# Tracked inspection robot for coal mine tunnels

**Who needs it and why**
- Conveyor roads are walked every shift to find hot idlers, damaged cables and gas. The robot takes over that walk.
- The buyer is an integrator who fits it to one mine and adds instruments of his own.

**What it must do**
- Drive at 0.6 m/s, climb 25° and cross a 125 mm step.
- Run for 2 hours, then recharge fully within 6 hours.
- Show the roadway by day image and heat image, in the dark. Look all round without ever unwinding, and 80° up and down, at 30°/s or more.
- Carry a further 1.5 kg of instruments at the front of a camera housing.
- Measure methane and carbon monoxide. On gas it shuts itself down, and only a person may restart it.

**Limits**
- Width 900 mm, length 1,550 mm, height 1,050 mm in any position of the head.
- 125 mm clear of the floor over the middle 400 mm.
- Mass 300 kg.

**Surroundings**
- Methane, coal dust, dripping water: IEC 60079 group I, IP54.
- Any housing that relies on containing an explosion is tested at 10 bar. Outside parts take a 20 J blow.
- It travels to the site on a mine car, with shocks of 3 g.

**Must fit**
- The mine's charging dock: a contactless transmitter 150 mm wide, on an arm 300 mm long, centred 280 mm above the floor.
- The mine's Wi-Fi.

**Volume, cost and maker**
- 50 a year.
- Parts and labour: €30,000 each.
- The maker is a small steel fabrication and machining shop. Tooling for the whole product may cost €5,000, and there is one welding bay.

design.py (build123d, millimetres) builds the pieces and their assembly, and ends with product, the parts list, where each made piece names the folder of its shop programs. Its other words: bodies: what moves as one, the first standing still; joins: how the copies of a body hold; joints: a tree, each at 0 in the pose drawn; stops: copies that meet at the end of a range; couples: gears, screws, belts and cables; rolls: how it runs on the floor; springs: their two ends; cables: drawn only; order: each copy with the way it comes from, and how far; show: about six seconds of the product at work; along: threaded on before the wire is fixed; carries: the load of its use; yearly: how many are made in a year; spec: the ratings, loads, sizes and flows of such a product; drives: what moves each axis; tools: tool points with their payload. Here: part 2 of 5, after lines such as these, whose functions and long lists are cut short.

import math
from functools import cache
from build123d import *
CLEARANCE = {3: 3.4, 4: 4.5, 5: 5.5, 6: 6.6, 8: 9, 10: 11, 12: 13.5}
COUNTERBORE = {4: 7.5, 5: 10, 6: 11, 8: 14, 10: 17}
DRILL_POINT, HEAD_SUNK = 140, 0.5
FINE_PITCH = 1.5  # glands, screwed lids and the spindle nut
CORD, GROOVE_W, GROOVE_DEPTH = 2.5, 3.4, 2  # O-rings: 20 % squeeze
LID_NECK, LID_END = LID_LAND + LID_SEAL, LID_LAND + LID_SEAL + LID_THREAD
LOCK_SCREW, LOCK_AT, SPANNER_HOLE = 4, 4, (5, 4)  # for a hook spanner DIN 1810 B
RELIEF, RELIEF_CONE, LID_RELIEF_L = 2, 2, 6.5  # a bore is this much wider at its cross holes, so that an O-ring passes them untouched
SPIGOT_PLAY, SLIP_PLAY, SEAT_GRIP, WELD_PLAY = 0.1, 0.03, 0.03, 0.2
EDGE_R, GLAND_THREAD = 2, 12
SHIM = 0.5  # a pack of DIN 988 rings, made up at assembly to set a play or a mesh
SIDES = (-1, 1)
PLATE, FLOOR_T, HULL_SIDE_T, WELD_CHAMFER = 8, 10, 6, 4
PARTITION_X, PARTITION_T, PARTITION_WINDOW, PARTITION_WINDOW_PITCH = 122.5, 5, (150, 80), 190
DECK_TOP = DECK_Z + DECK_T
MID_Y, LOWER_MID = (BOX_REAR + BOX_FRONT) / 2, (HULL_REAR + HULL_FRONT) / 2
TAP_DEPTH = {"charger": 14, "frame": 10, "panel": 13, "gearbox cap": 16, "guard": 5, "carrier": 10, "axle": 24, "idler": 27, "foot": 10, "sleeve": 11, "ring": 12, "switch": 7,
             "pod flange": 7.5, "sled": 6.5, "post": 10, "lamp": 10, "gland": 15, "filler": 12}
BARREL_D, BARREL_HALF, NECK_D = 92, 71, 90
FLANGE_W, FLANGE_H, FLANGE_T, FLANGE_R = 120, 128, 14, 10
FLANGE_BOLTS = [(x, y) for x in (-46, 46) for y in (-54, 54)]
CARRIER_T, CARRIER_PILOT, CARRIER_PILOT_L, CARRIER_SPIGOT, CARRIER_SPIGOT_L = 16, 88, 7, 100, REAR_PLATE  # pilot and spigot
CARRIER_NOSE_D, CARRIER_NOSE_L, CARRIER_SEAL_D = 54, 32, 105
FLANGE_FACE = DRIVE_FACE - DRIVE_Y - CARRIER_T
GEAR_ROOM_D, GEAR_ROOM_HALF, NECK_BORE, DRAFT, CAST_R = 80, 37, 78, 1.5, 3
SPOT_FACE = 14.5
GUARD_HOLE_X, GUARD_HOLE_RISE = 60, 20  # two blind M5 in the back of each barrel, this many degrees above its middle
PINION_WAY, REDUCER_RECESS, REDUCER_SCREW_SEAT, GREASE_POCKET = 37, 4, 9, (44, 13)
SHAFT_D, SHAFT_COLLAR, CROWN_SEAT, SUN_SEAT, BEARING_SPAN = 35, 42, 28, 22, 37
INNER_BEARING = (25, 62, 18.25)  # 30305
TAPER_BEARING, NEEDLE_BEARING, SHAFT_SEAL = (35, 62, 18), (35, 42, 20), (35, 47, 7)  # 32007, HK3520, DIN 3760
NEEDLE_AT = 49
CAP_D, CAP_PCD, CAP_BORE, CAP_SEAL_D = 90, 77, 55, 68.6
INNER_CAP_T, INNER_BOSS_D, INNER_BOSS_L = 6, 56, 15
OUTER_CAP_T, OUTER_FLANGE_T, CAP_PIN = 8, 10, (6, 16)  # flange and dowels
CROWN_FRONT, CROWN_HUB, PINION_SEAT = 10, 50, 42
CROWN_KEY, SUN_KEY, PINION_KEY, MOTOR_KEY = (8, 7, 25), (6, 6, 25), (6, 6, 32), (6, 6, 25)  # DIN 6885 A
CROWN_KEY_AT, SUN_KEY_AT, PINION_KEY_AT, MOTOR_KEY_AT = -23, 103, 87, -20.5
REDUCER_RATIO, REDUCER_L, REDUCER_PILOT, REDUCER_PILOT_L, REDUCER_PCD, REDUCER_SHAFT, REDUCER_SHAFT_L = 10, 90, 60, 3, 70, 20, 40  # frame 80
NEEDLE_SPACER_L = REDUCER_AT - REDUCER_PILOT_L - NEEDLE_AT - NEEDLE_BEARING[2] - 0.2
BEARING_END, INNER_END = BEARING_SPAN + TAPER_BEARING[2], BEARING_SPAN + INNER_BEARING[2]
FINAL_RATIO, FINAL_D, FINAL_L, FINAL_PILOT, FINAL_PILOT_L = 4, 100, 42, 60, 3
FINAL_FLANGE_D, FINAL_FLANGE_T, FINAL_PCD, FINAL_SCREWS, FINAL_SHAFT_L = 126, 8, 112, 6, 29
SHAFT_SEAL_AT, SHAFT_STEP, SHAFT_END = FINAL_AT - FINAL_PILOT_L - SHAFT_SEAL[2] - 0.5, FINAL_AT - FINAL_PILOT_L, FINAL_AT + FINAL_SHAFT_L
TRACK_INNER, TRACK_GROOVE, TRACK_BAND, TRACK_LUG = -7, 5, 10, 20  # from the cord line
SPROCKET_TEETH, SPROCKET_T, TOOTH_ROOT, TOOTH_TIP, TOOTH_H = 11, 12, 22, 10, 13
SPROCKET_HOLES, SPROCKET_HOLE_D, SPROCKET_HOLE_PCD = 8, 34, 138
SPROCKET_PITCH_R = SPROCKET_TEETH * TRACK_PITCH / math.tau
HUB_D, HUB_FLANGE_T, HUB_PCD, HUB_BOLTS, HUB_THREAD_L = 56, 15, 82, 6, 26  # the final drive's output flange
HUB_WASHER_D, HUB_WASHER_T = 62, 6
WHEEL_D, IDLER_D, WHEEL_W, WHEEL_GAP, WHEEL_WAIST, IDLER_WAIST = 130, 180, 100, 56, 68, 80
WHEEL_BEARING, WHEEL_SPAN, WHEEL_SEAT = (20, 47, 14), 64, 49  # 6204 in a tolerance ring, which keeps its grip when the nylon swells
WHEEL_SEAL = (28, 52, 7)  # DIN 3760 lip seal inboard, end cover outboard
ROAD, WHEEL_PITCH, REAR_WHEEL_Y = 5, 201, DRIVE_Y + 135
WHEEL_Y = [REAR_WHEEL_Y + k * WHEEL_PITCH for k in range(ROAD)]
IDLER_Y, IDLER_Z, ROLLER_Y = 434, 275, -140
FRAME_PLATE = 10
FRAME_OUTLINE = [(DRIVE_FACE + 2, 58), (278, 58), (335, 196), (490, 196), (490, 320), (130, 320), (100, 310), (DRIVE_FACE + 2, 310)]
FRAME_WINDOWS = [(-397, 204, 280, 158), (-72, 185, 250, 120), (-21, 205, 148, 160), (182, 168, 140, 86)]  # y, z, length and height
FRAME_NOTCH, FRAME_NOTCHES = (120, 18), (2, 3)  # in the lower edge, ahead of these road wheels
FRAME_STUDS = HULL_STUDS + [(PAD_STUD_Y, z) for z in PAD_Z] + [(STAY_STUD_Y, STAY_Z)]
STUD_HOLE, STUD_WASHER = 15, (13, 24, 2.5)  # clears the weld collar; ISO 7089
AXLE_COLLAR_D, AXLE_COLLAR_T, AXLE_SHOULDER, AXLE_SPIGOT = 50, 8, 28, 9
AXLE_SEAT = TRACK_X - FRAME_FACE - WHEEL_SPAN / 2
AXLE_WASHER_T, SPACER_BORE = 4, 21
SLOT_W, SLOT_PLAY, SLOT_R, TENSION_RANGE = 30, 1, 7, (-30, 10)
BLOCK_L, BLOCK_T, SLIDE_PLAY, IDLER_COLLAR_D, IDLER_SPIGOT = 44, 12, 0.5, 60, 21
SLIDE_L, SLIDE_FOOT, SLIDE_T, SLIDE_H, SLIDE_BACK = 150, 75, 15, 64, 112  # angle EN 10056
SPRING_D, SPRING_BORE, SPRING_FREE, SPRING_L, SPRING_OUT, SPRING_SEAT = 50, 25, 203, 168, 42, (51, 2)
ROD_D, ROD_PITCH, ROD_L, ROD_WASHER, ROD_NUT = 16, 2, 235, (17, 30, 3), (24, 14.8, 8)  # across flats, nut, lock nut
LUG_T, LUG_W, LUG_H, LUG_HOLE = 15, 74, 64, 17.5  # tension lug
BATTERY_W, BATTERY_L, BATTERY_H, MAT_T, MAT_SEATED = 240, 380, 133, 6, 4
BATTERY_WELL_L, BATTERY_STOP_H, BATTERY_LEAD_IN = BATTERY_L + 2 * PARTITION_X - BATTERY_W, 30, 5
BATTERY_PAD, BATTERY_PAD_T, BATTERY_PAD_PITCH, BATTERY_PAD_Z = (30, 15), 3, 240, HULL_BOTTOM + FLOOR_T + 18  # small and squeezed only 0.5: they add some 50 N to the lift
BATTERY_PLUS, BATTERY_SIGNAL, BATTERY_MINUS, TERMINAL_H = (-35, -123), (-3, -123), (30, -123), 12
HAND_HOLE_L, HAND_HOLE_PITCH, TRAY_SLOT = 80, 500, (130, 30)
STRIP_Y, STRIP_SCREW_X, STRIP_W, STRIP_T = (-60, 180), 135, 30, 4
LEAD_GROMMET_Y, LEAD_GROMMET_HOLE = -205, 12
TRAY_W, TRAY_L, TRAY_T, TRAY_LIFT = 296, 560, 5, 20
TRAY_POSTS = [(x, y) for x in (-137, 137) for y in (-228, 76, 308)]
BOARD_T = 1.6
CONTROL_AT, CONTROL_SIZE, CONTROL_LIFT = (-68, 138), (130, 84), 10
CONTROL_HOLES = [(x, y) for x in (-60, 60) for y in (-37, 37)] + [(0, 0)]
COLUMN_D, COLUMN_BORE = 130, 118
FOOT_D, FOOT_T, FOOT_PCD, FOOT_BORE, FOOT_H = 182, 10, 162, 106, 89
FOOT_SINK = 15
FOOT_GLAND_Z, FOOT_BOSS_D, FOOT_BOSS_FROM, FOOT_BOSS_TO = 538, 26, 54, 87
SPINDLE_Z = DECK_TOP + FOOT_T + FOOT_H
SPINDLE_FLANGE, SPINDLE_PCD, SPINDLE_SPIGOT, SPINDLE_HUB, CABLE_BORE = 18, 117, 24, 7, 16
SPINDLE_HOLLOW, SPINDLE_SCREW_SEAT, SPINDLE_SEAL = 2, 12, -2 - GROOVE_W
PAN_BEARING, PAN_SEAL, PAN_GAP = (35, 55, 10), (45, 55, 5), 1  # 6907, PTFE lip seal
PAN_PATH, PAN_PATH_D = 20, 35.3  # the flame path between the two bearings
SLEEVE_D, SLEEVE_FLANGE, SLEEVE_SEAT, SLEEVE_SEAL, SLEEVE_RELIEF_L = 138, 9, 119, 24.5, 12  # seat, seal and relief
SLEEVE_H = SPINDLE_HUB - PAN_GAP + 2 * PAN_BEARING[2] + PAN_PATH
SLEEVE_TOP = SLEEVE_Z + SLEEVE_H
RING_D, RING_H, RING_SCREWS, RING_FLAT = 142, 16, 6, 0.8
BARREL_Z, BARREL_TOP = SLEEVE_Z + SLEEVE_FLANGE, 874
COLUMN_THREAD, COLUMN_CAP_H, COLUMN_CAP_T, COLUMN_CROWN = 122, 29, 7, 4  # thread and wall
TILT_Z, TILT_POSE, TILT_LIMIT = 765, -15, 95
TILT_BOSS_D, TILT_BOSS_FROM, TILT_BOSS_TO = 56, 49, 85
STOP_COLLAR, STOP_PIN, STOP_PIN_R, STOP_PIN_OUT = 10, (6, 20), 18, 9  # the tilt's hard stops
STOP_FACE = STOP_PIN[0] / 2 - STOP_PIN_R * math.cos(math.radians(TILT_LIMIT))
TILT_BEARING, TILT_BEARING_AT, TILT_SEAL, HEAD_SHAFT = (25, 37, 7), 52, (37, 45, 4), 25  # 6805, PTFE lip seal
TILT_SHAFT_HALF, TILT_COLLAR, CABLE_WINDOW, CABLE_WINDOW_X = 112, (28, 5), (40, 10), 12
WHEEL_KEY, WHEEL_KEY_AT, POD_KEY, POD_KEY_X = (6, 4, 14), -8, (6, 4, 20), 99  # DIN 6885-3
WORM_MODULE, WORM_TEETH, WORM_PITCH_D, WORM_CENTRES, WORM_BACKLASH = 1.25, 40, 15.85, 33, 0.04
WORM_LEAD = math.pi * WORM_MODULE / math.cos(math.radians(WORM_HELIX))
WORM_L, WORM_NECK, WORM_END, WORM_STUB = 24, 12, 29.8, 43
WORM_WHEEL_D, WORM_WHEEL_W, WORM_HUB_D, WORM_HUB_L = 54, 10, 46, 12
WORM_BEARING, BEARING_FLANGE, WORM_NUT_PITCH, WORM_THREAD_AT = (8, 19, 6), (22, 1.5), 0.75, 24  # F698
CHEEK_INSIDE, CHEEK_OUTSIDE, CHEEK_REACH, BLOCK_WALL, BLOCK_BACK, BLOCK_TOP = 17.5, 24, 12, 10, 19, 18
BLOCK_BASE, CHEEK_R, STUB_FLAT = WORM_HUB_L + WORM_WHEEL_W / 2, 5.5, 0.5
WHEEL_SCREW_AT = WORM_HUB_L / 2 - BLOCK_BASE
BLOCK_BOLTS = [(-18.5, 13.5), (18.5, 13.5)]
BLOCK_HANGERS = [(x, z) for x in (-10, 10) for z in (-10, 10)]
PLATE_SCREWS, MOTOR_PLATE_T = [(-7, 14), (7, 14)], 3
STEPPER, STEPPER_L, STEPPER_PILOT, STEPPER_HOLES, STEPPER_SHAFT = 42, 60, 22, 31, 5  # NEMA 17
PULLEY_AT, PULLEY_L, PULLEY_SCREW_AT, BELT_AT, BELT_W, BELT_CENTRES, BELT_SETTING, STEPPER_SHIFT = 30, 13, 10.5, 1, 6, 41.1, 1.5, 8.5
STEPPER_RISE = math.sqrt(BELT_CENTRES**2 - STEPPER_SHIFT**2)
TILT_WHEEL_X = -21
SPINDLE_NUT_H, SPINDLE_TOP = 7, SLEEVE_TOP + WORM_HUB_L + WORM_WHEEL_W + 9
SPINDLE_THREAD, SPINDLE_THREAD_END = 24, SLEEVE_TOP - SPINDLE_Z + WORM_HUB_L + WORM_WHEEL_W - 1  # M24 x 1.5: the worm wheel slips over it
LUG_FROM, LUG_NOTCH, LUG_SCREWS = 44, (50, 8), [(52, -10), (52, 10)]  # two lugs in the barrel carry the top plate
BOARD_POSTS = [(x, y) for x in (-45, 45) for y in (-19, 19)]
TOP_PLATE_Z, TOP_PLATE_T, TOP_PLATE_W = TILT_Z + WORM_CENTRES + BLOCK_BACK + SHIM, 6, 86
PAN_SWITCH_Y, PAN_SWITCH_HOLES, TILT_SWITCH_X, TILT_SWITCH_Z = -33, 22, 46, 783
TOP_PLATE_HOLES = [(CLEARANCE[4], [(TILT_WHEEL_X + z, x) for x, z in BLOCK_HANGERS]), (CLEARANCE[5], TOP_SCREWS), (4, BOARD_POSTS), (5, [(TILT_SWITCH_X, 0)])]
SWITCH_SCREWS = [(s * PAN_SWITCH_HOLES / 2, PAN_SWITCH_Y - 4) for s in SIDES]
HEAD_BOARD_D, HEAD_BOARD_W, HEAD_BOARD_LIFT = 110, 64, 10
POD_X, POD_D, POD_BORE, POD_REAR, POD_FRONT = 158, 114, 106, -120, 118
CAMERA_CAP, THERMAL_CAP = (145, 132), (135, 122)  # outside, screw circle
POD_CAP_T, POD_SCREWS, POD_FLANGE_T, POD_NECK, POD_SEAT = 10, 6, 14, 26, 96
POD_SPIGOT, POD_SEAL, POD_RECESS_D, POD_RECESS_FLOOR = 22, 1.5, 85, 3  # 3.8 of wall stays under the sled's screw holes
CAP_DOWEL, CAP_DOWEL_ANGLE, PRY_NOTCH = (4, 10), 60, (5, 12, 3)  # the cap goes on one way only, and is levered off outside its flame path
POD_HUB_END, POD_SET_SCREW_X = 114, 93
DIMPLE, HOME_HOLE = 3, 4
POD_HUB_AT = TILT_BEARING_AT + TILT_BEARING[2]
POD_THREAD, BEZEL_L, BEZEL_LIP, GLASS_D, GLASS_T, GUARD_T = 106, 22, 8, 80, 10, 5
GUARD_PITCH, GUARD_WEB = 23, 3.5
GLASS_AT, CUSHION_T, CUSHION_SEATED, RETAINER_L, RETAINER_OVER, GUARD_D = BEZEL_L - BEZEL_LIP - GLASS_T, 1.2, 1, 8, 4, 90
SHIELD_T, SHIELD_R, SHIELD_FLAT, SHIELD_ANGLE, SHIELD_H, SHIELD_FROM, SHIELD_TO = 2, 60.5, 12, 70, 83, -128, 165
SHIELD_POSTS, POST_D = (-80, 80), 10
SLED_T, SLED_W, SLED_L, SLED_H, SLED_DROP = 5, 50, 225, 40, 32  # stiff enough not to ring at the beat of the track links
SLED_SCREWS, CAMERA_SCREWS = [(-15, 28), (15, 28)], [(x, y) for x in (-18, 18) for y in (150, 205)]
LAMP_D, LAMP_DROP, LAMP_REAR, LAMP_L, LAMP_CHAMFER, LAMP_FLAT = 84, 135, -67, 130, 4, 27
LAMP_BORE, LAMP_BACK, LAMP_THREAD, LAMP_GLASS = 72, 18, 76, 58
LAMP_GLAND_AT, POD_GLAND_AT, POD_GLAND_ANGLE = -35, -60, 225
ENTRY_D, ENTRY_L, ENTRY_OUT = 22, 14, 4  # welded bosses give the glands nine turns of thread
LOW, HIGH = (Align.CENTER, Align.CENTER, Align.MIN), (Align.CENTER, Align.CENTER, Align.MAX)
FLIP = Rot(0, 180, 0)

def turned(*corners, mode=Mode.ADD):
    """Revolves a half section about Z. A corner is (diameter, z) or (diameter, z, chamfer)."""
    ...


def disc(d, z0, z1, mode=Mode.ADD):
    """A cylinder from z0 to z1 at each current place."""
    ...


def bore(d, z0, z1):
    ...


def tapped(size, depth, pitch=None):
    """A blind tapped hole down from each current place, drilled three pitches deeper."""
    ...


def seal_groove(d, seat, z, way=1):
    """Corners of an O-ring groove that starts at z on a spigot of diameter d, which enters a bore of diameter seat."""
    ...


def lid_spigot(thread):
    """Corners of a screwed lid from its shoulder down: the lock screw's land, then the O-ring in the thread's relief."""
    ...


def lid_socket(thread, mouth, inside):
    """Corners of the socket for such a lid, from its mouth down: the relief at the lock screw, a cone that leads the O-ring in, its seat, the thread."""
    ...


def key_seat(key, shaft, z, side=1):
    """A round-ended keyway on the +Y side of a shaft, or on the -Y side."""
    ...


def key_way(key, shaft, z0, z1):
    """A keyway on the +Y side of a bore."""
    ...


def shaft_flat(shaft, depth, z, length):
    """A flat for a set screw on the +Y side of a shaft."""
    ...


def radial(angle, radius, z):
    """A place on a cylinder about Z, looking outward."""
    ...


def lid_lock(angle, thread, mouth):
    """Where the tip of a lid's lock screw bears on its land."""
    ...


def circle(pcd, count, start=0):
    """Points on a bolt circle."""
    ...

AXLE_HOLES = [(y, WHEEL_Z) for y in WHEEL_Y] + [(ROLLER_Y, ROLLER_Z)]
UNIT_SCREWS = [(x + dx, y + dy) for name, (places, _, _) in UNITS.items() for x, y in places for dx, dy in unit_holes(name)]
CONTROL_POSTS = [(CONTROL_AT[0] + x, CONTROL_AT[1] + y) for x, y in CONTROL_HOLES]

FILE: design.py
# ================================================================ track drive
def gearbox_body():
    """The outside of the angle gearbox: X is the sprocket axis, Y points to the motor."""
    back, lean = FLANGE_FACE - FLANGE_T - 1, math.tan(math.radians(DRAFT))
    with BuildPart() as body:
        with Locations(Rot(0, 90, 0)):
            disc(BARREL_D, -BARREL_HALF, BARREL_HALF)
        with BuildSketch(Plane.XZ.offset(-FLANGE_FACE)):
            RectangleRounded(FLANGE_W, FLANGE_H, FLANGE_R)
        extrude(amount=FLANGE_T + 3)
        with BuildSketch(Plane.YZ):  # the flange's back leans away from the parting
            for way in SIDES:
                Polygon((back - 5, 0), (back - FLANGE_H / 2 * lean, 0), (back + FLANGE_H / 2 * lean, way * FLANGE_H), (back - 5, way * FLANGE_H), align=None)
        extrude(amount=FLANGE_W, both=True, mode=Mode.SUBTRACT)
        with Locations(Rot(-90, 0, 0)):
            disc(NECK_D, 0, FLANGE_FACE)
        fillet([e for e in body.edges() if e.geom_type == GeomType.ELLIPSE and abs(e.center().Y - back) < 2 and e.length > NECK_D], CAST_R)
        fillet([e for e in body.edges().filter_by(GeomType.BSPLINE) if e.center().Y < BARREL_D / 2 + 1], CAST_R)
    return body.part


def gearbox_room():
    """What the core leaves free: the gear room and the neck."""
    with BuildPart() as room:
        with Locations(Rot(0, 90, 0)):
            disc(GEAR_ROOM_D, -GEAR_ROOM_HALF, GEAR_ROOM_HALF)
        fillet(room.edges().filter_by(GeomType.CIRCLE), CAST_R - 0.5)
        with Locations(Rot(-90, 0, 0)):
            disc(NECK_BORE, 0, FLANGE_FACE)
    return room.part


GUARD_HOLES = [Rot(90 - GUARD_HOLE_RISE, 0, 0) * Pos(s * GUARD_HOLE_X, 0, BARREL_D / 2) for s in SIDES]


@cache
def make_gearbox_housing():
    with BuildPart() as housing:
        add(gearbox_body())
        add(gearbox_room(), mode=Mode.SUBTRACT)
        for side in SIDES:
            with Locations(Rot(0, side * 90, 0)):
                bore(TAPER_BEARING[1] - SEAT_GRIP, 0, BARREL_HALF)
                bore(CAP_SEAL_D, BARREL_HALF - GROOVE_DEPTH, BARREL_HALF)
                with Locations([(x, y, BARREL_HALF) for x, y in circle(CAP_PCD, 4, 45)]):
                    tapped(6, TAP_DEPTH["gearbox cap"])
                with PolarLocations(CAP_PCD / 2, 2):  # for the outer cap's dowels, at whichever end it sits
                    bore(CAP_PIN[0] + 0.1, BARREL_HALF - CAP_PIN[1] / 2 - 1, BARREL_HALF)
        with Locations(Rot(-90, 0, 0)):
            bore(CARRIER_PILOT, FLANGE_FACE - CARRIER_PILOT_L - 0.5, FLANGE_FACE)
            with Locations(FLANGE_BOLTS):
                bore(CLEARANCE[8], FLANGE_FACE - FLANGE_T, FLANGE_FACE)
                bore(SPOT_FACE, FLANGE_FACE - FLANGE_T - 5, FLANGE_FACE - FLANGE_T)
        with Locations(GUARD_HOLES):
            tapped(5, TAP_DEPTH["guard"])
    return housing.part


CARRIER_PLUG = Pos(0, FLANGE_H / 2, CARRIER_T / 2) * Rot(-90, 0, 0)  # takes an eye bolt to lift the motor unit; a screw keeps it clean


@cache
def make_pinion_carrier():
    """Centres the reducer in gearbox and hull, and holds the pinion's needle bearing."""
    top = CARRIER_T + CARRIER_SPIGOT_L
    with BuildPart() as carrier:
        with BuildSketch():
            RectangleRounded(FLANGE_W, FLANGE_H, FLANGE_R)
            with Locations(FLANGE_BOLTS):
                Circle(CLEARANCE[8] / 2, mode=Mode.SUBTRACT)
        extrude(amount=CARRIER_T)
        disc(CARRIER_SPIGOT - SPIGOT_PLAY, CARRIER_T, top)
        disc(CARRIER_PILOT - SPIGOT_PLAY, -CARRIER_PILOT_L, 0)
        disc(CARRIER_NOSE_D, -CARRIER_NOSE_L, 0)
        with BuildSketch(Plane.XY, Plane.XY.offset(CARRIER_T - GROOVE_DEPTH)):
            Circle(CARRIER_SEAL_D / 2 + GROOVE_W)
            Circle(CARRIER_SEAL_D / 2, mode=Mode.SUBTRACT)
        extrude(amount=GROOVE_DEPTH, mode=Mode.SUBTRACT)
        bore(PINION_WAY, -CARRIER_NOSE_L, top)
        bore(NEEDLE_BEARING[1] - SEAT_GRIP, NEEDLE_AT - FLANGE_FACE, top)
        bore(REDUCER_PILOT, top - REDUCER_RECESS, top)
        with PolarLocations(REDUCER_PCD / 2, 4, 45):
            bore(CLEARANCE[6], 0, top)
            bore(COUNTERBORE[6], -CARRIER_PILOT_L, REDUCER_SCREW_SEAT)
        with Locations(CARRIER_PLUG):
            tapped(6, TAP_DEPTH["carrier"])
    return carrier.part


@cache
def make_needle_spacer():
    """Shuts the needle bearing in under the reducer's pilot."""
    d = NEEDLE_BEARING[1] - 2 * SPIGOT_PLAY
    with BuildPart() as spacer:
        turned((PINION_WAY, 0), (d, 0, 0.5), (d, NEEDLE_SPACER_L, 0.5), (PINION_WAY, NEEDLE_SPACER_L))
    return spacer.part


@cache
def make_output_shaft():
    """The crown gear sits inboard, on two keys and a seat small enough to leave it a sound rim. The outer end drives the final drive's sun."""
    inner, seat, slip, sun = INNER_BEARING[0] + SEAT_GRIP, SHAFT_D + SEAT_GRIP, SHAFT_D - SLIP_PLAY, SUN_SEAT - SLIP_PLAY
    with BuildPart() as shaft:
        turned((0, -INNER_END), (inner, -INNER_END, 1), (inner, 0.3 - BEARING_SPAN), (CROWN_SEAT, 0.3 - BEARING_SPAN, 0.5), (CROWN_SEAT, -CROWN_FRONT), (SHAFT_COLLAR, -CROWN_FRONT, 0.5),
               (SHAFT_COLLAR, BEARING_SPAN, 0.5), (seat, BEARING_SPAN), (seat, BEARING_END - 1), (slip, BEARING_END), (slip, SHAFT_STEP, 1), (sun, SHAFT_STEP), (sun, SHAFT_END, 1), (0, SHAFT_END))
        for side in SIDES:
            key_seat(CROWN_KEY, CROWN_SEAT, CROWN_KEY_AT, side)
        key_seat(SUN_KEY, SUN_SEAT, SUN_KEY_AT)
    return shaft.part


@cache
def make_inner_cap():
    """The long spigot is the flame path; the O-ring lies at its root."""
    spigot, reach, top = INNER_BEARING[1] - SPIGOT_PLAY, INNER_END + SHIM - BARREL_HALF, INNER_CAP_T + INNER_BOSS_L
    with BuildPart() as cap:
        turned((CAP_BORE + 1, reach), (spigot, reach, 0.5), (spigot, 0), (CAP_D, 0), (CAP_D, INNER_CAP_T, 1), (INNER_BOSS_D, INNER_CAP_T), (INNER_BOSS_D, top, 2), (8, top),
               (8, GREASE_POCKET[1]), GREASE_POCKET, (GREASE_POCKET[0], 0), (CAP_BORE + 1, 0))  # grease pocket and M8 x 1 plug
        with PolarLocations(CAP_PCD / 2, 4, 45):
            bore(CLEARANCE[6], 0, INNER_CAP_T)
    return cap.part


@cache
def make_outer_cap():
    """The long spigot and the narrow bore are flame paths; O-ring and lip seal lie outboard of them. Its flange carries the final drive, and two dowels take that drive's torque."""
    spigot, reach, top = TAPER_BEARING[1] - SPIGOT_PLAY, BEARING_END + SHIM - BARREL_HALF, OUTER_CAP_T + OUTER_FLANGE_T
    gap, seal, pilot = SHAFT_D + 0.3, SHAFT_SEAL_AT - BARREL_HALF, top - FINAL_PILOT_L - 0.5
    with BuildPart() as cap:
        turned((CAP_BORE + 1, reach), (spigot, reach, 0.5), (spigot, 0), (CAP_D, 0, 0.5), (CAP_D, OUTER_CAP_T), (FINAL_FLANGE_D, OUTER_CAP_T, 1), (FINAL_FLANGE_D, top, 1),
               (FINAL_PILOT, top, 0.5), (FINAL_PILOT, pilot), (SHAFT_SEAL[1], pilot, 0.5), (SHAFT_SEAL[1], seal), (gap, seal), (gap, reach + 2), (CAP_BORE + 1, reach + 2))
        with PolarLocations(CAP_PCD / 2, 4, 45):
            bore(CLEARANCE[6], 0, top)
            bore(COUNTERBORE[6], OUTER_CAP_T, top)
        with PolarLocations(CAP_PCD / 2, 2, 90):
            bore(CAP_PIN[0] - SEAT_GRIP / 2, 0, top)
        with PolarLocations(FINAL_PCD / 2, FINAL_SCREWS):
            bore(6, OUTER_CAP_T, top)
    return cap.part


@cache
def make_sprocket():
    root = SPROCKET_PITCH_R + TRACK_INNER - 0.1
    with BuildPart() as sprocket:
        with BuildSketch() as plan:
            Circle(root)
            with PolarLocations(root, SPROCKET_TEETH, 270):
                Polygon((-3, -TOOTH_ROOT / 2), (TOOTH_H, -TOOTH_TIP / 2), (TOOTH_H, TOOTH_TIP / 2), (-3, TOOTH_ROOT / 2), align=None)
            fillet([v for v in plan.vertices() if Vector(v).length > root + 1], 3)
            Circle(HUB_D / 2, mode=Mode.SUBTRACT)
            with PolarLocations(SPROCKET_HOLE_PCD / 2, SPROCKET_HOLES, 180 / SPROCKET_HOLES):
                Circle(SPROCKET_HOLE_D / 2, mode=Mode.SUBTRACT)
            with PolarLocations(HUB_PCD / 2, HUB_BOLTS):
                Circle(CLEARANCE[8] / 2, mode=Mode.SUBTRACT)
        extrude(amount=SPROCKET_T)
    return sprocket.part


def end_washer(d, screw, thickness):
    with BuildPart() as washer:
        turned((CLEARANCE[screw], 0), (d, 0), (d, thickness, 0.5), (CLEARANCE[screw], thickness))
    return washer.part


@cache
def make_hub_washer():
    return end_washer(HUB_WASHER_D, 12, HUB_WASHER_T)


# ================================================================ running gear
@cache
def make_track_frame():
    with BuildPart() as frame:
        with BuildSketch() as plan:
            Polygon(*FRAME_OUTLINE, align=None)
            fillet(plan.vertices(), 20)
            for y, z, length, height in FRAME_WINDOWS:
                with Locations((y, z)):
                    RectangleRounded(length, height, 22, mode=Mode.SUBTRACT)
            with Locations([(WHEEL_Y[k] + WHEEL_PITCH / 2, FRAME_OUTLINE[0][1]) for k in FRAME_NOTCHES]):
                SlotOverall(FRAME_NOTCH[0], 2 * FRAME_NOTCH[1], mode=Mode.SUBTRACT)
            with Locations(FRAME_STUDS):
                Circle(STUD_HOLE / 2, mode=Mode.SUBTRACT)
            with Locations(AXLE_HOLES):
                Circle(WHEEL_BEARING[0] / 2, mode=Mode.SUBTRACT)
            with Locations((IDLER_Y + sum(TENSION_RANGE) / 2, IDLER_Z)):
                RectangleRounded(BLOCK_L + TENSION_RANGE[1] - TENSION_RANGE[0], SLOT_W, SLOT_R, mode=Mode.SUBTRACT)
        extrude(amount=FRAME_PLATE)
    return frame.part


@cache
def make_tension_lug():
    """The recoil spring stands on it."""
    with BuildPart() as lug:
        with BuildSketch() as plan:
            Rectangle(LUG_W, LUG_H, align=(Align.MIN, Align.CENTER))
            fillet(plan.vertices().group_by(Axis.X)[-1], 20)
        extrude(amount=LUG_T)
        with Locations((SPRING_OUT, 0)):
            bore(LUG_HOLE, 0, LUG_T)
            bore(SPRING_SEAT[0], LUG_T - SPRING_SEAT[1], LUG_T)
    return lug.part


SLIDE_HEEL = Pos(-SLIDE_BACK, 0, SPRING_OUT) * Rot(0, -90, 0)


@cache
def make_idler_slide():
    """A length of angle that slides on the frame's outer face. It carries the idler's axle, and the recoil spring pushes its foot. X looks forward."""
    with BuildPart() as slide:
        with BuildSketch(Plane.XZ):
            with Locations((-SLIDE_BACK, 0)):
                Rectangle(SLIDE_L, SLIDE_T, align=(Align.MIN, Align.MIN))
                Rectangle(SLIDE_T, SLIDE_FOOT, align=(Align.MIN, Align.MIN))
        extrude(amount=SLIDE_H / 2, both=True)
        bore(WHEEL_BEARING[0], 0, SLIDE_T)
        with Locations(SLIDE_HEEL):
            bore(ROD_D, 0, -SLIDE_T)
            bore(SPRING_SEAT[0], 0, -SPRING_SEAT[1])
    return slide.part


@cache
def make_idler_block():
    """Its tongue is longer than the frame is thick, so block, slide and axle are screwed tight together and still run freely in the slot."""
    tongue = FRAME_PLATE + SLIDE_PLAY
    with BuildPart() as block:
        with BuildSketch(Plane.XY.offset(-tongue)):
            RectangleRounded(BLOCK_L, SLIDE_H, EDGE_R)
        extrude(amount=-BLOCK_T)
        with BuildSketch():
            RectangleRounded(BLOCK_L, SLOT_W - SLOT_PLAY, SLOT_R + 1)
        extrude(amount=-tongue)
        bore(WHEEL_BEARING[0], 0, SLIDE_T - IDLER_SPIGOT - 1)
        bore(CLEARANCE[12], 0, -tongue - BLOCK_T)
    return block.part


def stub_axle(collar, spigot, base=0, bolt=None):
    """base: how far its collar stands off the frame. bolt: the thread in its spigot, and how deep."""
    seat, shoulder = WHEEL_BEARING[0] - SLIP_PLAY, AXLE_SEAT - base
    end = shoulder + WHEEL_SPAN - 0.5
    with BuildPart() as axle:
        turned((0, -spigot), (seat, -spigot, 1), (seat, 0), (collar, 0), (collar, AXLE_COLLAR_T, 1), (AXLE_SHOULDER, AXLE_COLLAR_T), (AXLE_SHOULDER, shoulder, 0.5),
               (seat, shoulder), (seat, end, 1), (0, end))
        with Locations((0, 0, end)):
            tapped(10, TAP_DEPTH["axle"])
        if bolt:
            with Locations(Pos(0, 0, -spigot) * FLIP):
                tapped(*bolt)
    return axle.part


@cache
def make_wheel_axle():
    return stub_axle(AXLE_COLLAR_D, AXLE_SPIGOT, bolt=(10, TAP_DEPTH["axle"]))


@cache
def make_roller_axle():
    return stub_axle(AXLE_COLLAR_D, AXLE_SPIGOT)


@cache
def make_idler_axle():
    return stub_axle(IDLER_COLLAR_D, IDLER_SPIGOT, SLIDE_T, (12, TAP_DEPTH["idler"]))


@cache
def make_wheel_spacer():
    length = WHEEL_SPAN - 2 * WHEEL_BEARING[2]
    with BuildPart() as spacer:
        turned((SPACER_BORE, 0), (AXLE_SHOULDER, 0, 0.5), (AXLE_SHOULDER, length, 0.5), (SPACER_BORE, length))
    return spacer.part


@cache
def make_axle_washer():
    return end_washer(AXLE_SHOULDER, 10, AXLE_WASHER_T)


def twin_wheel(d, waist):
    """Two rims that run on either side of the track's guide horns."""
    seat, inner, mouth = WHEEL_SEAT - 2 * SEAT_GRIP, WHEEL_SPAN / 2 - WHEEL_BEARING[2], WHEEL_W / 2 - WHEEL_SEAL[2]
    half = [(waist, WHEEL_GAP / 2), (d, WHEEL_GAP / 2, 2), (d, WHEEL_W / 2, 2), (WHEEL_SEAL[1], WHEEL_W / 2, 1), (WHEEL_SEAL[1], mouth), (seat, mouth, 0.5), (seat, inner), (WHEEL_BEARING[1] - 6, inner)]
    with BuildPart() as wheel:
        turned(*half, *[(c[0], -c[1], *c[2:]) for c in reversed(half)])
    return wheel.part


@cache
def make_road_wheel():
    return twin_wheel(WHEEL_D, WHEEL_WAIST)


@cache
def make_idler():
    return twin_wheel(IDLER_D, IDLER_WAIST)


# ================================================================ inside the hull
@cache
def make_battery_mat():
    with BuildPart() as mat:
        with BuildSketch():
            RectangleRounded(BATTERY_W - 4, BATTERY_L - 4, 8)
            with GridLocations(110, 120, 2, 3):
                RectangleRounded(80, 90, 10, mode=Mode.SUBTRACT)
        extrude(amount=MAT_T)
    return mat.part


@cache
def make_battery_pad():
    with BuildPart() as pad:
        with BuildSketch():
            RectangleRounded(*BATTERY_PAD, 4)
        extrude(amount=BATTERY_PAD_T)
    return pad.part


@cache
def make_battery_stop():
    """Closes the battery's well between the partitions, at either end."""
    with BuildPart() as stop:
        with BuildSketch():
            Rectangle(2 * PARTITION_X, BATTERY_STOP_H, align=(Align.CENTER, Align.MIN))
        extrude(amount=PARTITION_T)
    return stop.part


@cache
def make_battery_strip():
    with BuildPart() as strip:
        with BuildSketch():
            RectangleRounded(2 * STRIP_SCREW_X + 20, STRIP_W, 4)
            with GridLocations(2 * STRIP_SCREW_X, 0, 2, 1):
                Circle(CLEARANCE[6] / 2, mode=Mode.SUBTRACT)
        extrude(amount=STRIP_T)
    return strip.part


@cache
def make_tray():
    with BuildPart() as tray:
        with BuildSketch():
            with Locations((0, MID_Y)):
                RectangleRounded(TRAY_W, TRAY_L, 8)
            with Locations((0, BATTERY_PLUS[1])):
                SlotOverall(*TRAY_SLOT, mode=Mode.SUBTRACT)
            with Locations((0, LEAD_GROMMET_Y)):
                Circle(LEAD_GROMMET_HOLE / 2, mode=Mode.SUBTRACT)
            with Locations(TRAY_POSTS):
                Circle(CLEARANCE[5] / 2, mode=Mode.SUBTRACT)
        extrude(amount=TRAY_T)
        with Locations(UNIT_SCREWS):
            bore(4, 0, TRAY_T)
        with Locations(CONTROL_POSTS):
            bore(3, 0, TRAY_T)
    return tray.part


@cache
def make_control_board():
    with BuildPart() as board:
        with BuildSketch():
            RectangleRounded(*CONTROL_SIZE, 3)
            with Locations(CONTROL_HOLES):
                Circle(1.6, mode=Mode.SUBTRACT)
        extrude(amount=BOARD_T)
    return board.part


# ================================================================ column
@cache
def make_foot_flange():
    with BuildPart() as flange:
        with BuildSketch():
            Circle(FOOT_D / 2)
        extrude(amount=FOOT_T)
        with Locations([Pos(x, y) * FLIP for x, y in circle(FOOT_PCD, 4, 45)]):  # sunk for the studs' weld collars
            CounterSinkHole(CLEARANCE[8] / 2, FOOT_SINK / 2, counter_sink_angle=90)
    return flange.part


@cache
def make_foot_tube():
    seat = FOOT_H - SPINDLE_SPIGOT - 2
    with BuildPart() as tube:
        turned((COLUMN_BORE, 0), (COLUMN_D, 0), (COLUMN_D, FOOT_H, 0.5), (FOOT_BORE, FOOT_H, 1), (FOOT_BORE, seat), (COLUMN_BORE, seat))
        with Locations([(x, y, FOOT_H) for x, y in circle(SPINDLE_PCD, 6, 30)]):
            tapped(5, TAP_DEPTH["foot"])
        with Locations(radial(180, COLUMN_D / 2, FOOT_GLAND_Z - DECK_TOP - FOOT_T)):
            bore(FOOT_BOSS_D + WELD_PLAY, 0, -20)
    return tube.part


@cache
def make_gland_boss():
    length = FOOT_BOSS_TO - FOOT_BOSS_FROM
    with BuildPart() as boss:
        turned((16 - FINE_PITCH, 0, 2), (FOOT_BOSS_D, 0, 0.5), (FOOT_BOSS_D, length, 0.5), (16, length), (16, length - TAP_DEPTH["gland"]), (16 - FINE_PITCH, length - TAP_DEPTH["gland"]))  # M16 x 1.5
    return boss.part


@cache
def make_spindle():
    """Both flame paths, the spigot and the plain length between the bearings, lie inside their seals."""
    hub, spigot, seat, stem = SPINDLE_FLANGE + SPINDLE_HUB, FOOT_BORE - SPIGOT_PLAY, PAN_BEARING[0] - SLIP_PLAY, HEAD_SHAFT - SLIP_PLAY
    wheel, top = SLEEVE_TOP - SPINDLE_Z, SPINDLE_TOP - SPINDLE_Z
    thread, undercut = SPINDLE_THREAD_END, SPINDLE_THREAD - 2.4
    with BuildPart() as spindle:
        turned((CABLE_BORE, SPINDLE_HOLLOW, 1), (92, SPINDLE_HOLLOW), (92, -SPINDLE_SPIGOT), (spigot, -SPINDLE_SPIGOT, 1), *seal_groove(spigot, FOOT_BORE, SPINDLE_SEAL), (spigot, 0),
               (COLUMN_D, 0, 0.5), (COLUMN_D, SPINDLE_FLANGE, 0.5), (PAN_SEAL[0], SPINDLE_FLANGE), (PAN_SEAL[0], hub - 0.5, 0.5), (41, hub - 0.5), (41, hub), (seat, hub), (seat, wheel - 0.5, 1),
               (stem, wheel - 0.5), (stem, thread - 3), (undercut, thread - 3), (undercut, thread), (SPINDLE_THREAD, thread), (SPINDLE_THREAD, top, 1), (CABLE_BORE, top, 0.5))
        key_seat(WHEEL_KEY, HEAD_SHAFT, wheel + BLOCK_BASE + WHEEL_KEY_AT)
        with PolarLocations(SPINDLE_PCD / 2, 6, 30):
            bore(CLEARANCE[5], 0, SPINDLE_FLANGE)
            bore(COUNTERBORE[5], SPINDLE_SCREW_SEAT, SPINDLE_FLANGE)
    return spindle.part

@cache
def make_pan_sleeve():
    """Turns round the spindle, and carries the barrel and the pan drive."""
    spigot, seat, relief = SLEEVE_SEAT - SPIGOT_PLAY, PAN_BEARING[1] - SEAT_GRIP / 2, PAN_BEARING[1] - 5
    upper = SLEEVE_H - PAN_BEARING[2]
    lower, cone = upper - PAN_PATH, SLEEVE_FLANGE + SLEEVE_RELIEF_L - 0.5
    with BuildPart() as sleeve:
        turned((seat, 0, 0.5), (SLEEVE_D, 0, 1), (SLEEVE_D, SLEEVE_FLANGE), (spigot + RELIEF, SLEEVE_FLANGE), (spigot + RELIEF, cone), (spigot, cone + RELIEF_CONE),
               *seal_groove(spigot, SLEEVE_SEAT, SLEEVE_SEAL), (spigot, SLEEVE_H, 1), (seat, SLEEVE_H, 0.5),
               (seat, upper), (relief, upper), (relief, upper - 1), (PAN_PATH_D, upper - 1), (PAN_PATH_D, lower + 1), (relief, lower + 1), (relief, lower), (seat, lower))
        with Locations([radial(360 * k / RING_SCREWS, (SLEEVE_SEAT + RELIEF) / 2, SLEEVE_FLANGE + RING_H / 2) for k in range(RING_SCREWS)]):
            tapped(5, TAP_DEPTH["ring"])
        with Locations((0, 0, SLEEVE_H)):
            with Locations([(x, WORM_CENTRES + y) for x, y in BLOCK_BOLTS]):
                tapped(4, TAP_DEPTH["sleeve"])
            with Locations(SWITCH_SCREWS):
                tapped(3, TAP_DEPTH["switch"])
    return sleeve.part


@cache
def make_joint_ring():
    with BuildPart() as ring:
        turned((COLUMN_D + 0.3, 0, 0.5), (RING_D, 0, 1), (RING_D, RING_H, 1), (COLUMN_D + 0.3, RING_H, 0.5))
        with Locations([radial(360 * k / RING_SCREWS, RING_D / 2, RING_H / 2) for k in range(RING_SCREWS)]):
            bore(CLEARANCE[5], 0, -8)
            bore(COUNTERBORE[5], 0, -RING_FLAT)
    return ring.part


BARREL_LOCK = lid_lock(90, COLUMN_THREAD, BARREL_TOP - BARREL_Z)


@cache
def make_barrel():
    """Its mouth is wider at the six screw holes than the sleeve's O-ring, which a cone squeezes only beyond them."""
    top, seat = BARREL_TOP - BARREL_Z, SLEEVE_TOP - BARREL_Z + 2
    with BuildPart() as barrel:
        turned((SLEEVE_SEAT + RELIEF, 0, 0.5), (COLUMN_D, 0, 0.5), (COLUMN_D, top, 0.5), *lid_socket(COLUMN_THREAD, top, COLUMN_BORE), (COLUMN_BORE, seat), (SLEEVE_SEAT, seat),
               (SLEEVE_SEAT, SLEEVE_RELIEF_L + RELIEF_CONE), (SLEEVE_SEAT + RELIEF, SLEEVE_RELIEF_L))
        with Locations([radial(360 * k / RING_SCREWS, COLUMN_D / 2, RING_H / 2) for k in range(RING_SCREWS)]):
            bore(CLEARANCE[5], 0, -8)
        with Locations([radial(angle, COLUMN_D / 2, TILT_Z - BARREL_Z) for angle in (0, 180)]):
            bore(TILT_BOSS_D + WELD_PLAY, 0, -20)
        with Locations(BARREL_LOCK):
            bore(LOCK_SCREW, -1, 6)
    return barrel.part


@cache
def make_barrel_lug():
    with BuildPart() as lug:
        with BuildSketch():
            Circle((COLUMN_BORE - WELD_PLAY) / 2)
            with Locations((LUG_FROM, 0)):
                Rectangle(COLUMN_BORE, 60, align=(Align.MIN, Align.CENTER), mode=Mode.INTERSECT)
            SlotOverall(2 * LUG_NOTCH[0], LUG_NOTCH[1], mode=Mode.SUBTRACT)  # for the home switch
        extrude(amount=PLATE)
        with Locations(LUG_SCREWS):
            bore(5, 0, PLATE)
    return lug.part


@cache
def make_tilt_boss():
    """From the inside out: the stop collar, the bearing, the flame path, the lip seal."""
    length, shoulder, seat = TILT_BOSS_TO - TILT_BOSS_FROM, TILT_BEARING_AT - TILT_BOSS_FROM, TILT_BEARING[1] - SEAT_GRIP / 2
    with BuildPart() as boss:
        turned((34, -STOP_COLLAR), (TILT_BOSS_D, -STOP_COLLAR, 0.5), (TILT_BOSS_D, length, 0.5), (TILT_SEAL[1], length, 0.3), (TILT_SEAL[1], length - TILT_SEAL[2]),
               (seat, length - TILT_SEAL[2], 0.5), (seat, shoulder), (34, shoulder))
        with Locations((0, -STOP_FACE)):
            Box(2 * TILT_BOSS_D, TILT_BOSS_D, STOP_COLLAR, align=(Align.CENTER, Align.MIN, Align.MAX), mode=Mode.SUBTRACT)
    return boss.part


@cache
def make_column_cap():
    inside = COLUMN_THREAD - 10
    with BuildPart() as cap:
        turned((0, COLUMN_CAP_H + COLUMN_CROWN), (20, COLUMN_CAP_H + COLUMN_CROWN), (90, COLUMN_CAP_H), (COLUMN_D, COLUMN_CAP_H, 1), (COLUMN_D, 0, 0.5), *lid_spigot(COLUMN_THREAD),
               (inside, -LID_END), (inside, COLUMN_CAP_H - COLUMN_CAP_T), (0, COLUMN_CAP_H - COLUMN_CAP_T))
        with Locations(radial(90, COLUMN_D / 2, COLUMN_CAP_H / 2)):
            bore(SPANNER_HOLE[0], 1, -SPANNER_HOLE[1])
    return cap.part


# ================================================================ worm drives
WORM_TIP_D, WORM_ROOT_D = WORM_PITCH_D + 2 * WORM_MODULE, WORM_PITCH_D - 2.5 * WORM_MODULE
WORM_GAP_ROOT = WORM_LEAD / 2 - 2.5 * WORM_MODULE * math.tan(math.radians(20)) + WORM_BACKLASH


def worm_blank():
    journal, shoulder = WORM_BEARING[0] - 0.02, CHEEK_OUTSIDE + BEARING_FLANGE[1] - WORM_BEARING[2] - 0.3
    half = [(WORM_TIP_D, WORM_L / 2), (WORM_NECK, WORM_L / 2), (WORM_NECK, shoulder, 0.5), (journal, shoulder), (journal, WORM_END, 0.4)]  # M8 x 0.75 at both ends
    with BuildPart() as blank:
        turned(*half, (STEPPER_SHAFT - 0.02, WORM_END), (STEPPER_SHAFT - 0.02, WORM_STUB, 0.3), (0, WORM_STUB), (0, -WORM_END), *[(c[0], -c[1], *c[2:]) for c in reversed(half)])
    return blank.part


@cache
def make_worm():
    """Single start, right hand; at z = 0 its thread stands on the -Y side."""
    root, depth, turns = WORM_ROOT_D / 2, 3 * WORM_MODULE, 4
    spread = depth * math.tan(math.radians(20))
    with BuildPart() as worm:
        add(worm_blank())
        with BuildLine():
            helix = Helix(WORM_LEAD, WORM_LEAD, root)
        with BuildSketch(Plane.XZ) as gap:
            Polygon((root, -WORM_GAP_ROOT / 2), (root + depth, -WORM_GAP_ROOT / 2 - spread), (root + depth, WORM_GAP_ROOT / 2 + spread), (root, WORM_GAP_ROOT / 2), align=None)
        one_turn = sweep(path=helix, is_frenet=True, mode=Mode.PRIVATE)
        for k in range(-turns, turns):
            with Locations(Pos(0, 0, k * WORM_LEAD) * Rot(0, 0, 90)):
                add(one_turn, mode=Mode.SUBTRACT)
        shaft_flat(STEPPER_SHAFT, STUB_FLAT, (PULLEY_AT + WORM_STUB + 1) / 2, WORM_STUB + 1 - PULLEY_AT)
    return worm.part


WORM_WHEEL_R = WORM_TEETH * WORM_LEAD / math.tau


def worm_wheel_gap(z):
    """The gap that the worm rolls out of the wheel's section at z, about the +X axis."""
    slope, rise, pitch_line = math.tan(math.radians(20)), WORM_LEAD / math.tau, WORM_CENTRES - WORM_WHEEL_R
    deepest, shallowest = math.sqrt((WORM_TIP_D / 2 + 0.25) ** 2 - z**2), WORM_CENTRES - WORM_WHEEL_D / 2 - 0.4
    flanks = []
    for side in SIDES:
        flank = []
        for depth in (deepest + (shallowest - deepest) * k / 5 for k in range(6)):
            r = math.hypot(depth, z)
            along = side * (WORM_LEAD / 4 + WORM_BACKLASH / 2 - (r - WORM_PITCH_D / 2) * slope) + rise * math.atan2(z, depth)
            touch = (depth - pitch_line) / (side * slope * depth / r + rise * z / r**2)
            flank.append(Vector(WORM_CENTRES - depth, touch, z).rotate(Axis.Z, math.degrees((along - touch) / WORM_WHEEL_R)))
        flanks.append(flank)
    roots = [Vector(WORM_CENTRES - deepest, flank[0].Y, z) for flank in flanks]
    return Wire([Edge.make_line(roots[0], flanks[0][0]), Edge.make_spline(flanks[0]), Edge.make_line(flanks[0][-1], flanks[1][-1]), Edge.make_spline(flanks[1][::-1]),
                 Edge.make_line(flanks[1][0], roots[1]), Edge.make_line(roots[1], roots[0])])


@cache
def make_worm_wheel():
    """Throated and cut with a hob of the worm's size, so that the flanks touch along a line: 240 MPa at 10 N m. A gear maker supplies it."""
    half = WORM_WHEEL_W / 2
    gap = Solid.make_loft([worm_wheel_gap(k * (half + 0.1) / 2) for k in range(-2, 3)])
    with BuildPart() as wheel:
        turned((HEAD_SHAFT, -BLOCK_BASE, 0.5), (WORM_HUB_D, -BLOCK_BASE, 0.5), (WORM_HUB_D, -half), (WORM_WHEEL_D, -half), (WORM_WHEEL_D, half), (HEAD_SHAFT, half, 0.5))
        Torus(WORM_CENTRES, WORM_ROOT_D / 2 + 0.3, mode=Mode.SUBTRACT)
        with PolarLocations(0, WORM_TEETH, 180 / WORM_TEETH):
            add(gap, mode=Mode.SUBTRACT)
        key_way(WHEEL_KEY, HEAD_SHAFT, -BLOCK_BASE, half)
        with Locations(radial(90, WORM_HUB_D / 2, WHEEL_SCREW_AT)):
            bore(5, 1, -10)
        with Locations((0, -STOP_PIN_R, -BLOCK_BASE)):
            bore(STOP_PIN[0] - SEAT_GRIP / 2, 0, STOP_PIN[1] - STOP_PIN_OUT)
    return wheel.part


@cache
def make_worm_block():
    """X is the worm's axis, and the wheel lies toward -Y."""
    with BuildPart() as block:
        with BuildSketch(Plane.XY.offset(-BLOCK_BASE)):
            with Locations((0, -CHEEK_REACH)):
                RectangleRounded(2 * CHEEK_OUTSIDE, CHEEK_REACH + BLOCK_BACK, EDGE_R / 2, align=(Align.CENTER, Align.MIN))
            with Locations((0, BLOCK_WALL)):
                RectangleRounded(2 * CHEEK_INSIDE, 2 * CHEEK_INSIDE, CHEEK_R, align=(Align.CENTER, Align.MAX), mode=Mode.SUBTRACT)
        extrude(amount=BLOCK_BASE + BLOCK_TOP)
        with Locations(Rot(0, 90, 0)):
            bore(WORM_BEARING[1] - SEAT_GRIP / 2, -CHEEK_OUTSIDE, CHEEK_OUTSIDE)
        with Locations([(x, y, BLOCK_TOP) for x, y in BLOCK_BOLTS]):
            CounterBoreHole(CLEARANCE[4] / 2, COUNTERBORE[4] / 2, 4 + HEAD_SUNK)
        with Locations([Pos(x, BLOCK_BACK, z) * Rot(-90, 0, 0) for x, z in BLOCK_HANGERS]):
            bore(4, 0, BLOCK_WALL - BLOCK_BACK - 1)
        with Locations([Pos(CHEEK_OUTSIDE, y, z) * Rot(0, 90, 0) for y, z in PLATE_SCREWS]):
            bore(3, 0, CHEEK_INSIDE - CHEEK_OUTSIDE - 3)
    return block.part


@cache
def make_motor_plate():
    """Turned over, it moves the stepper toward the wheel's axis for pan and away from it for tilt."""
    with BuildPart() as plate:
        with BuildSketch():
            with Locations((-STEPPER_SHIFT, STEPPER_RISE)):
                RectangleRounded(40, 42, 3)
            with Locations((0, 9)):
                RectangleRounded(26, 20, 2, align=(Align.CENTER, Align.MIN))
            Circle(BEARING_FLANGE[0] / 2 + 0.5, mode=Mode.SUBTRACT)
            with Locations(PLATE_SCREWS):
                Circle(CLEARANCE[3] / 2, mode=Mode.SUBTRACT)
            with Locations((-STEPPER_SHIFT, STEPPER_RISE)):  # NEMA 17 face, slotted to tension the belt
                SlotCenterToCenter(BELT_SETTING, STEPPER_PILOT + 0.6, rotation=90, mode=Mode.SUBTRACT)
                with GridLocations(STEPPER_HOLES, STEPPER_HOLES, 2, 2):
                    SlotCenterToCenter(BELT_SETTING, CLEARANCE[3], rotation=90, mode=Mode.SUBTRACT)
        extrude(amount=MOTOR_PLATE_T)
    return plate.part


@cache
def make_top_plate():
    """Is screwed to the lugs of the barrel that carries the tilt shaft; the tilt worm hangs under it."""
    with BuildPart() as plate:
        with BuildSketch():
            Circle(COLUMN_BORE / 2 - 0.3)
            Rectangle(COLUMN_D, TOP_PLATE_W, mode=Mode.INTERSECT)
            with Locations((TILT_WHEEL_X + STEPPER_RISE, CHEEK_OUTSIDE - STEPPER_L - 1)):
                RectangleRounded(STEPPER + BELT_SETTING + 0.2, STEPPER_L + MOTOR_PLATE_T + 5, 1, align=(Align.CENTER, Align.MIN), mode=Mode.SUBTRACT)
        extrude(amount=TOP_PLATE_T)
        for d, points in TOP_PLATE_HOLES:
            with Locations(points):
                bore(d, 0, TOP_PLATE_T)
    return plate.part


@cache
def make_head_board():
    with BuildPart() as board:
        with BuildSketch():
            Circle(HEAD_BOARD_D / 2)
            Rectangle(HEAD_BOARD_D + 1, HEAD_BOARD_W, mode=Mode.INTERSECT)
            with Locations((HEAD_BOARD_D / 2, 0)):
                SlotOverall(30, 10, mode=Mode.SUBTRACT)
            with Locations(BOARD_POSTS):
                Circle(2.15, mode=Mode.SUBTRACT)
        extrude(amount=BOARD_T)
    return board.part


@cache
def make_tilt_shaft():
    """The worm wheel stops against its collar. Keys carry the torque; a cone-point screw in each dimple holds a pod on."""
    d, collar = HEAD_SHAFT - SLIP_PLAY, TILT_WHEEL_X + WORM_WHEEL_W / 2
    with BuildPart() as shaft:
        turned((CABLE_BORE, -TILT_SHAFT_HALF, 1), (d, -TILT_SHAFT_HALF, 1), (d, collar), (TILT_COLLAR[0], collar), (TILT_COLLAR[0], collar + TILT_COLLAR[1]), (d, collar + TILT_COLLAR[1]),
               (d, TILT_SHAFT_HALF, 1), (CABLE_BORE, TILT_SHAFT_HALF, 1))
        key_seat(WHEEL_KEY, HEAD_SHAFT, TILT_WHEEL_X + WHEEL_KEY_AT)
        for side in SIDES:
            key_seat(POD_KEY, HEAD_SHAFT, side * POD_KEY_X, -1)
            with Locations(radial(90, HEAD_SHAFT / 2 - DIMPLE, side * POD_SET_SCREW_X)):
                Cone(0, DIMPLE, DIMPLE, align=LOW, mode=Mode.SUBTRACT)
        with Locations(radial(90, HEAD_SHAFT / 2, TILT_SWITCH_X)):  # the home switch reads this hole
            bore(HOME_HOLE, 0, -6)
        with BuildSketch(Plane((0, 0, CABLE_WINDOW_X), x_dir=(0, 0, 1), z_dir=(0, -1, 0))):
            SlotOverall(*CABLE_WINDOW)
        extrude(amount=HEAD_SHAFT, mode=Mode.SUBTRACT)
    return shaft.part


# ================================================================ pods: Z looks forward, Y is up
@cache
def make_pod_hub():
    """Its plain nose is the flame path, and the lip seal runs on the root of it."""
    nose, face, end = TILT_BEARING[1] - 0.2, TILT_BOSS_TO + 0.5 - POD_HUB_AT, POD_HUB_END - POD_HUB_AT
    with BuildPart() as hub:
        turned((HEAD_SHAFT, 0, 0.3), (30, 0), (30, 1), (nose, 1, 1), (nose, face), (TILT_BOSS_D, face, 0.5), (TILT_BOSS_D, end, 0.5), (HEAD_SHAFT, end, 1))
        key_way(POD_KEY, HEAD_SHAFT, 0, end)
        with Locations(radial(270, TILT_BOSS_D / 2, POD_SET_SCREW_X - POD_HUB_AT)):
            bore(8, 0, -18)
    return hub.part


@cache
def make_entry_boss():
    with BuildPart() as boss:
        turned((12, -ENTRY_L), (ENTRY_D, -ENTRY_L, 0.5), (ENTRY_D, 0, 0.5), (12, 0))  # M12 x 1.5
    return boss.part


POD_GLAND = radial(POD_GLAND_ANGLE, POD_D / 2 + ENTRY_OUT, POD_GLAND_AT)
SPARE_ENTRY = radial(180 - POD_GLAND_ANGLE, POD_D / 2 + ENTRY_OUT, POD_GLAND_AT)  # in the thermal pod, for added instruments
LAMP_GLAND = radial(180, LAMP_D / 2 + ENTRY_OUT, LAMP_GLAND_AT - LAMP_REAR)
POD_LOCK, LAMP_LOCK = lid_lock(270, POD_THREAD, POD_FRONT), lid_lock(270, LAMP_THREAD, LAMP_L)


def pod_tube(hub_angle):
    rear = POD_REAR + POD_NECK
    with BuildPart() as tube:
        turned((POD_BORE, rear, 0.5), (POD_D, rear, 0.5), (POD_D, POD_FRONT, 0.5), *lid_socket(POD_THREAD, POD_FRONT, POD_BORE))
        with Locations(radial(hub_angle, POD_D / 2, 0)):
            bore(TILT_BOSS_D + WELD_PLAY, 0, -20)
        with Locations(POD_LOCK):
            bore(LOCK_SCREW, -1, 6)
    return tube.part


@cache
def make_camera_tube():
    with BuildPart() as tube:
        add(pod_tube(180))
        with Locations(POD_GLAND):
            bore(ENTRY_D + WELD_PLAY, 0, -ENTRY_L)
    return tube.part


@cache
def make_thermal_tube():
    with BuildPart() as tube:
        add(pod_tube(0))
        with Locations(SPARE_ENTRY):
            bore(ENTRY_D + WELD_PLAY, 0, -ENTRY_L)
    return tube.part


def pod_flange(d, pcd):
    pilot, (reach, width, depth) = POD_BORE - 0.3, PRY_NOTCH
    with BuildPart() as flange:
        turned((POD_SEAT, 0, 1), (d, 0, 0.5), (d, POD_FLANGE_T, 1), (POD_D, POD_FLANGE_T), (POD_D, POD_NECK, 0.5), (pilot, POD_NECK), (pilot, POD_NECK + 4, 0.5), (POD_SEAT, POD_NECK + 4))
        with Locations([Pos(x, y) * FLIP for x, y in circle(pcd, POD_SCREWS, 90)]):
            tapped(5, TAP_DEPTH["pod flange"])
        with PolarLocations(pcd / 2, 1, CAP_DOWEL_ANGLE):
            bore(CAP_DOWEL[0] - SEAT_GRIP / 2, 0, POD_FLANGE_T)
        with PolarLocations(d / 2 - reach + width / 2, 2):
            bore(width, 0, depth)
    return flange.part


@cache
def make_camera_flange():
    return pod_flange(*CAMERA_CAP)


@cache
def make_thermal_flange():
    return pod_flange(*THERMAL_CAP)


def pod_cap(d, pcd):
    spigot = POD_SEAT - SPIGOT_PLAY
    with BuildPart() as cap:
        turned((0, -POD_CAP_T), (d, -POD_CAP_T, 1), (d, 0, 0.5), (spigot, 0), *seal_groove(spigot, POD_SEAT, POD_SEAL), (spigot, POD_SPIGOT, 1), (POD_RECESS_D, POD_SPIGOT),
               (POD_RECESS_D, POD_RECESS_FLOOR), (0, POD_RECESS_FLOOR))
        with PolarLocations(pcd / 2, POD_SCREWS, 90):
            bore(CLEARANCE[5], -POD_CAP_T, 0)
        with PolarLocations(pcd / 2, 1, CAP_DOWEL_ANGLE):
            bore(CAP_DOWEL[0] + 0.2, -CAP_DOWEL[1] / 2 - 1, 0)
        with Locations([(x, z - SLED_DROP, POD_RECESS_FLOOR) for x, z in SLED_SCREWS]):
            tapped(4, TAP_DEPTH["sled"])
    return cap.part


@cache
def make_camera_cap():
    return pod_cap(*CAMERA_CAP)


@cache
def make_thermal_cap():
    return pod_cap(*THERMAL_CAP)


RETAINER_AT = GLASS_AT - CUSHION_SEATED - RETAINER_L


def bezel(d, thread, glass):
    """A screwed ring. The window is cemented behind its lip, and a threaded retainer backs it."""
    lip, major, seat = BEZEL_L - BEZEL_LIP, glass + RETAINER_OVER, glass + RETAINER_OVER - FINE_PITCH
    with BuildPart() as ring:
        turned((glass - 12, BEZEL_L, 3), (d, BEZEL_L, 2), (d, 0, 0.5), *lid_spigot(thread), (thread - 11, -LID_END), (thread - 11, RETAINER_AT - 1), (major, RETAINER_AT - 1),
               (major, GLASS_AT), (seat, GLASS_AT), (seat, lip), (glass - 12, lip))
        with Locations(radial(270, d / 2, BEZEL_L / 2)):
            bore(SPANNER_HOLE[0], 1, -SPANNER_HOLE[1])
    return ring.part


def retainer(glass):
    """Two holes in its back take a pin spanner."""
    major = glass + RETAINER_OVER
    with BuildPart() as ring:
        turned((glass - 12, 0, 0.5), (major, 0, 1), (major, RETAINER_L, 1), (glass - 12, RETAINER_L, 0.5))
        with PolarLocations(glass / 2 - 2.5, 2):
            bore(3, 0, 4)
    return ring.part


@cache
def make_pod_retainer():
    return retainer(GLASS_D)


@cache
def make_lamp_retainer():
    return retainer(LAMP_GLASS)


@cache
def make_pod_bezel():
    return bezel(POD_D, POD_THREAD, GLASS_D)


@cache
def make_lamp_bezel():
    return bezel(LAMP_D, LAMP_THREAD, LAMP_GLASS)


@cache
def make_window_guard():
    """Is welded to the face of the bezel, a lip's depth clear of the germanium. It stops the 20 J blow of IEC 60079-0 in 3 of those 8 mm."""
    with BuildPart() as guard:
        with BuildSketch():
            Circle(GUARD_D / 2)
            with Locations([(0, 0), *circle(2 * GUARD_PITCH, 6)]):
                RegularPolygon((GUARD_PITCH - GUARD_WEB) / 2, 6, major_radius=False, rotation=30, mode=Mode.SUBTRACT)
        extrude(amount=GUARD_T)
    return guard.part


@cache
def make_shield():
    """The dust shield over a pod: a flat crown between two rolled wings. Y looks forward."""
    with BuildPart() as shield:
        with BuildSketch(Plane.XZ.offset(-SHIELD_FROM)):
            with BuildLine():
                inner = CenterArc((SHIELD_FLAT / 2, -SHIELD_R), SHIELD_R, 90, -SHIELD_ANGLE)
                outer = CenterArc((SHIELD_FLAT / 2, -SHIELD_R), SHIELD_R + SHIELD_T, 90, -SHIELD_ANGLE)
                Line(inner @ 1, outer @ 1)
                Polyline(inner @ 0, (0, 0), (0, SHIELD_T), outer @ 0)
            make_face()
            mirror(about=Plane.YZ)
        extrude(amount=SHIELD_FROM - SHIELD_TO)
        with Locations([(0, y) for y in SHIELD_POSTS]):
            bore(CLEARANCE[5], 0, SHIELD_T)
    return shield.part


@cache
def make_shield_post():
    """Two more of them, under the thermal pod, carry added instruments."""
    length = SHIELD_H - POD_D / 2
    with BuildPart() as post:
        turned((0, 0), (POST_D, 0), (POST_D, length, 0.5), (0, length))
        with Locations((0, 0, length)):
            tapped(5, TAP_DEPTH["post"])
    return post.part
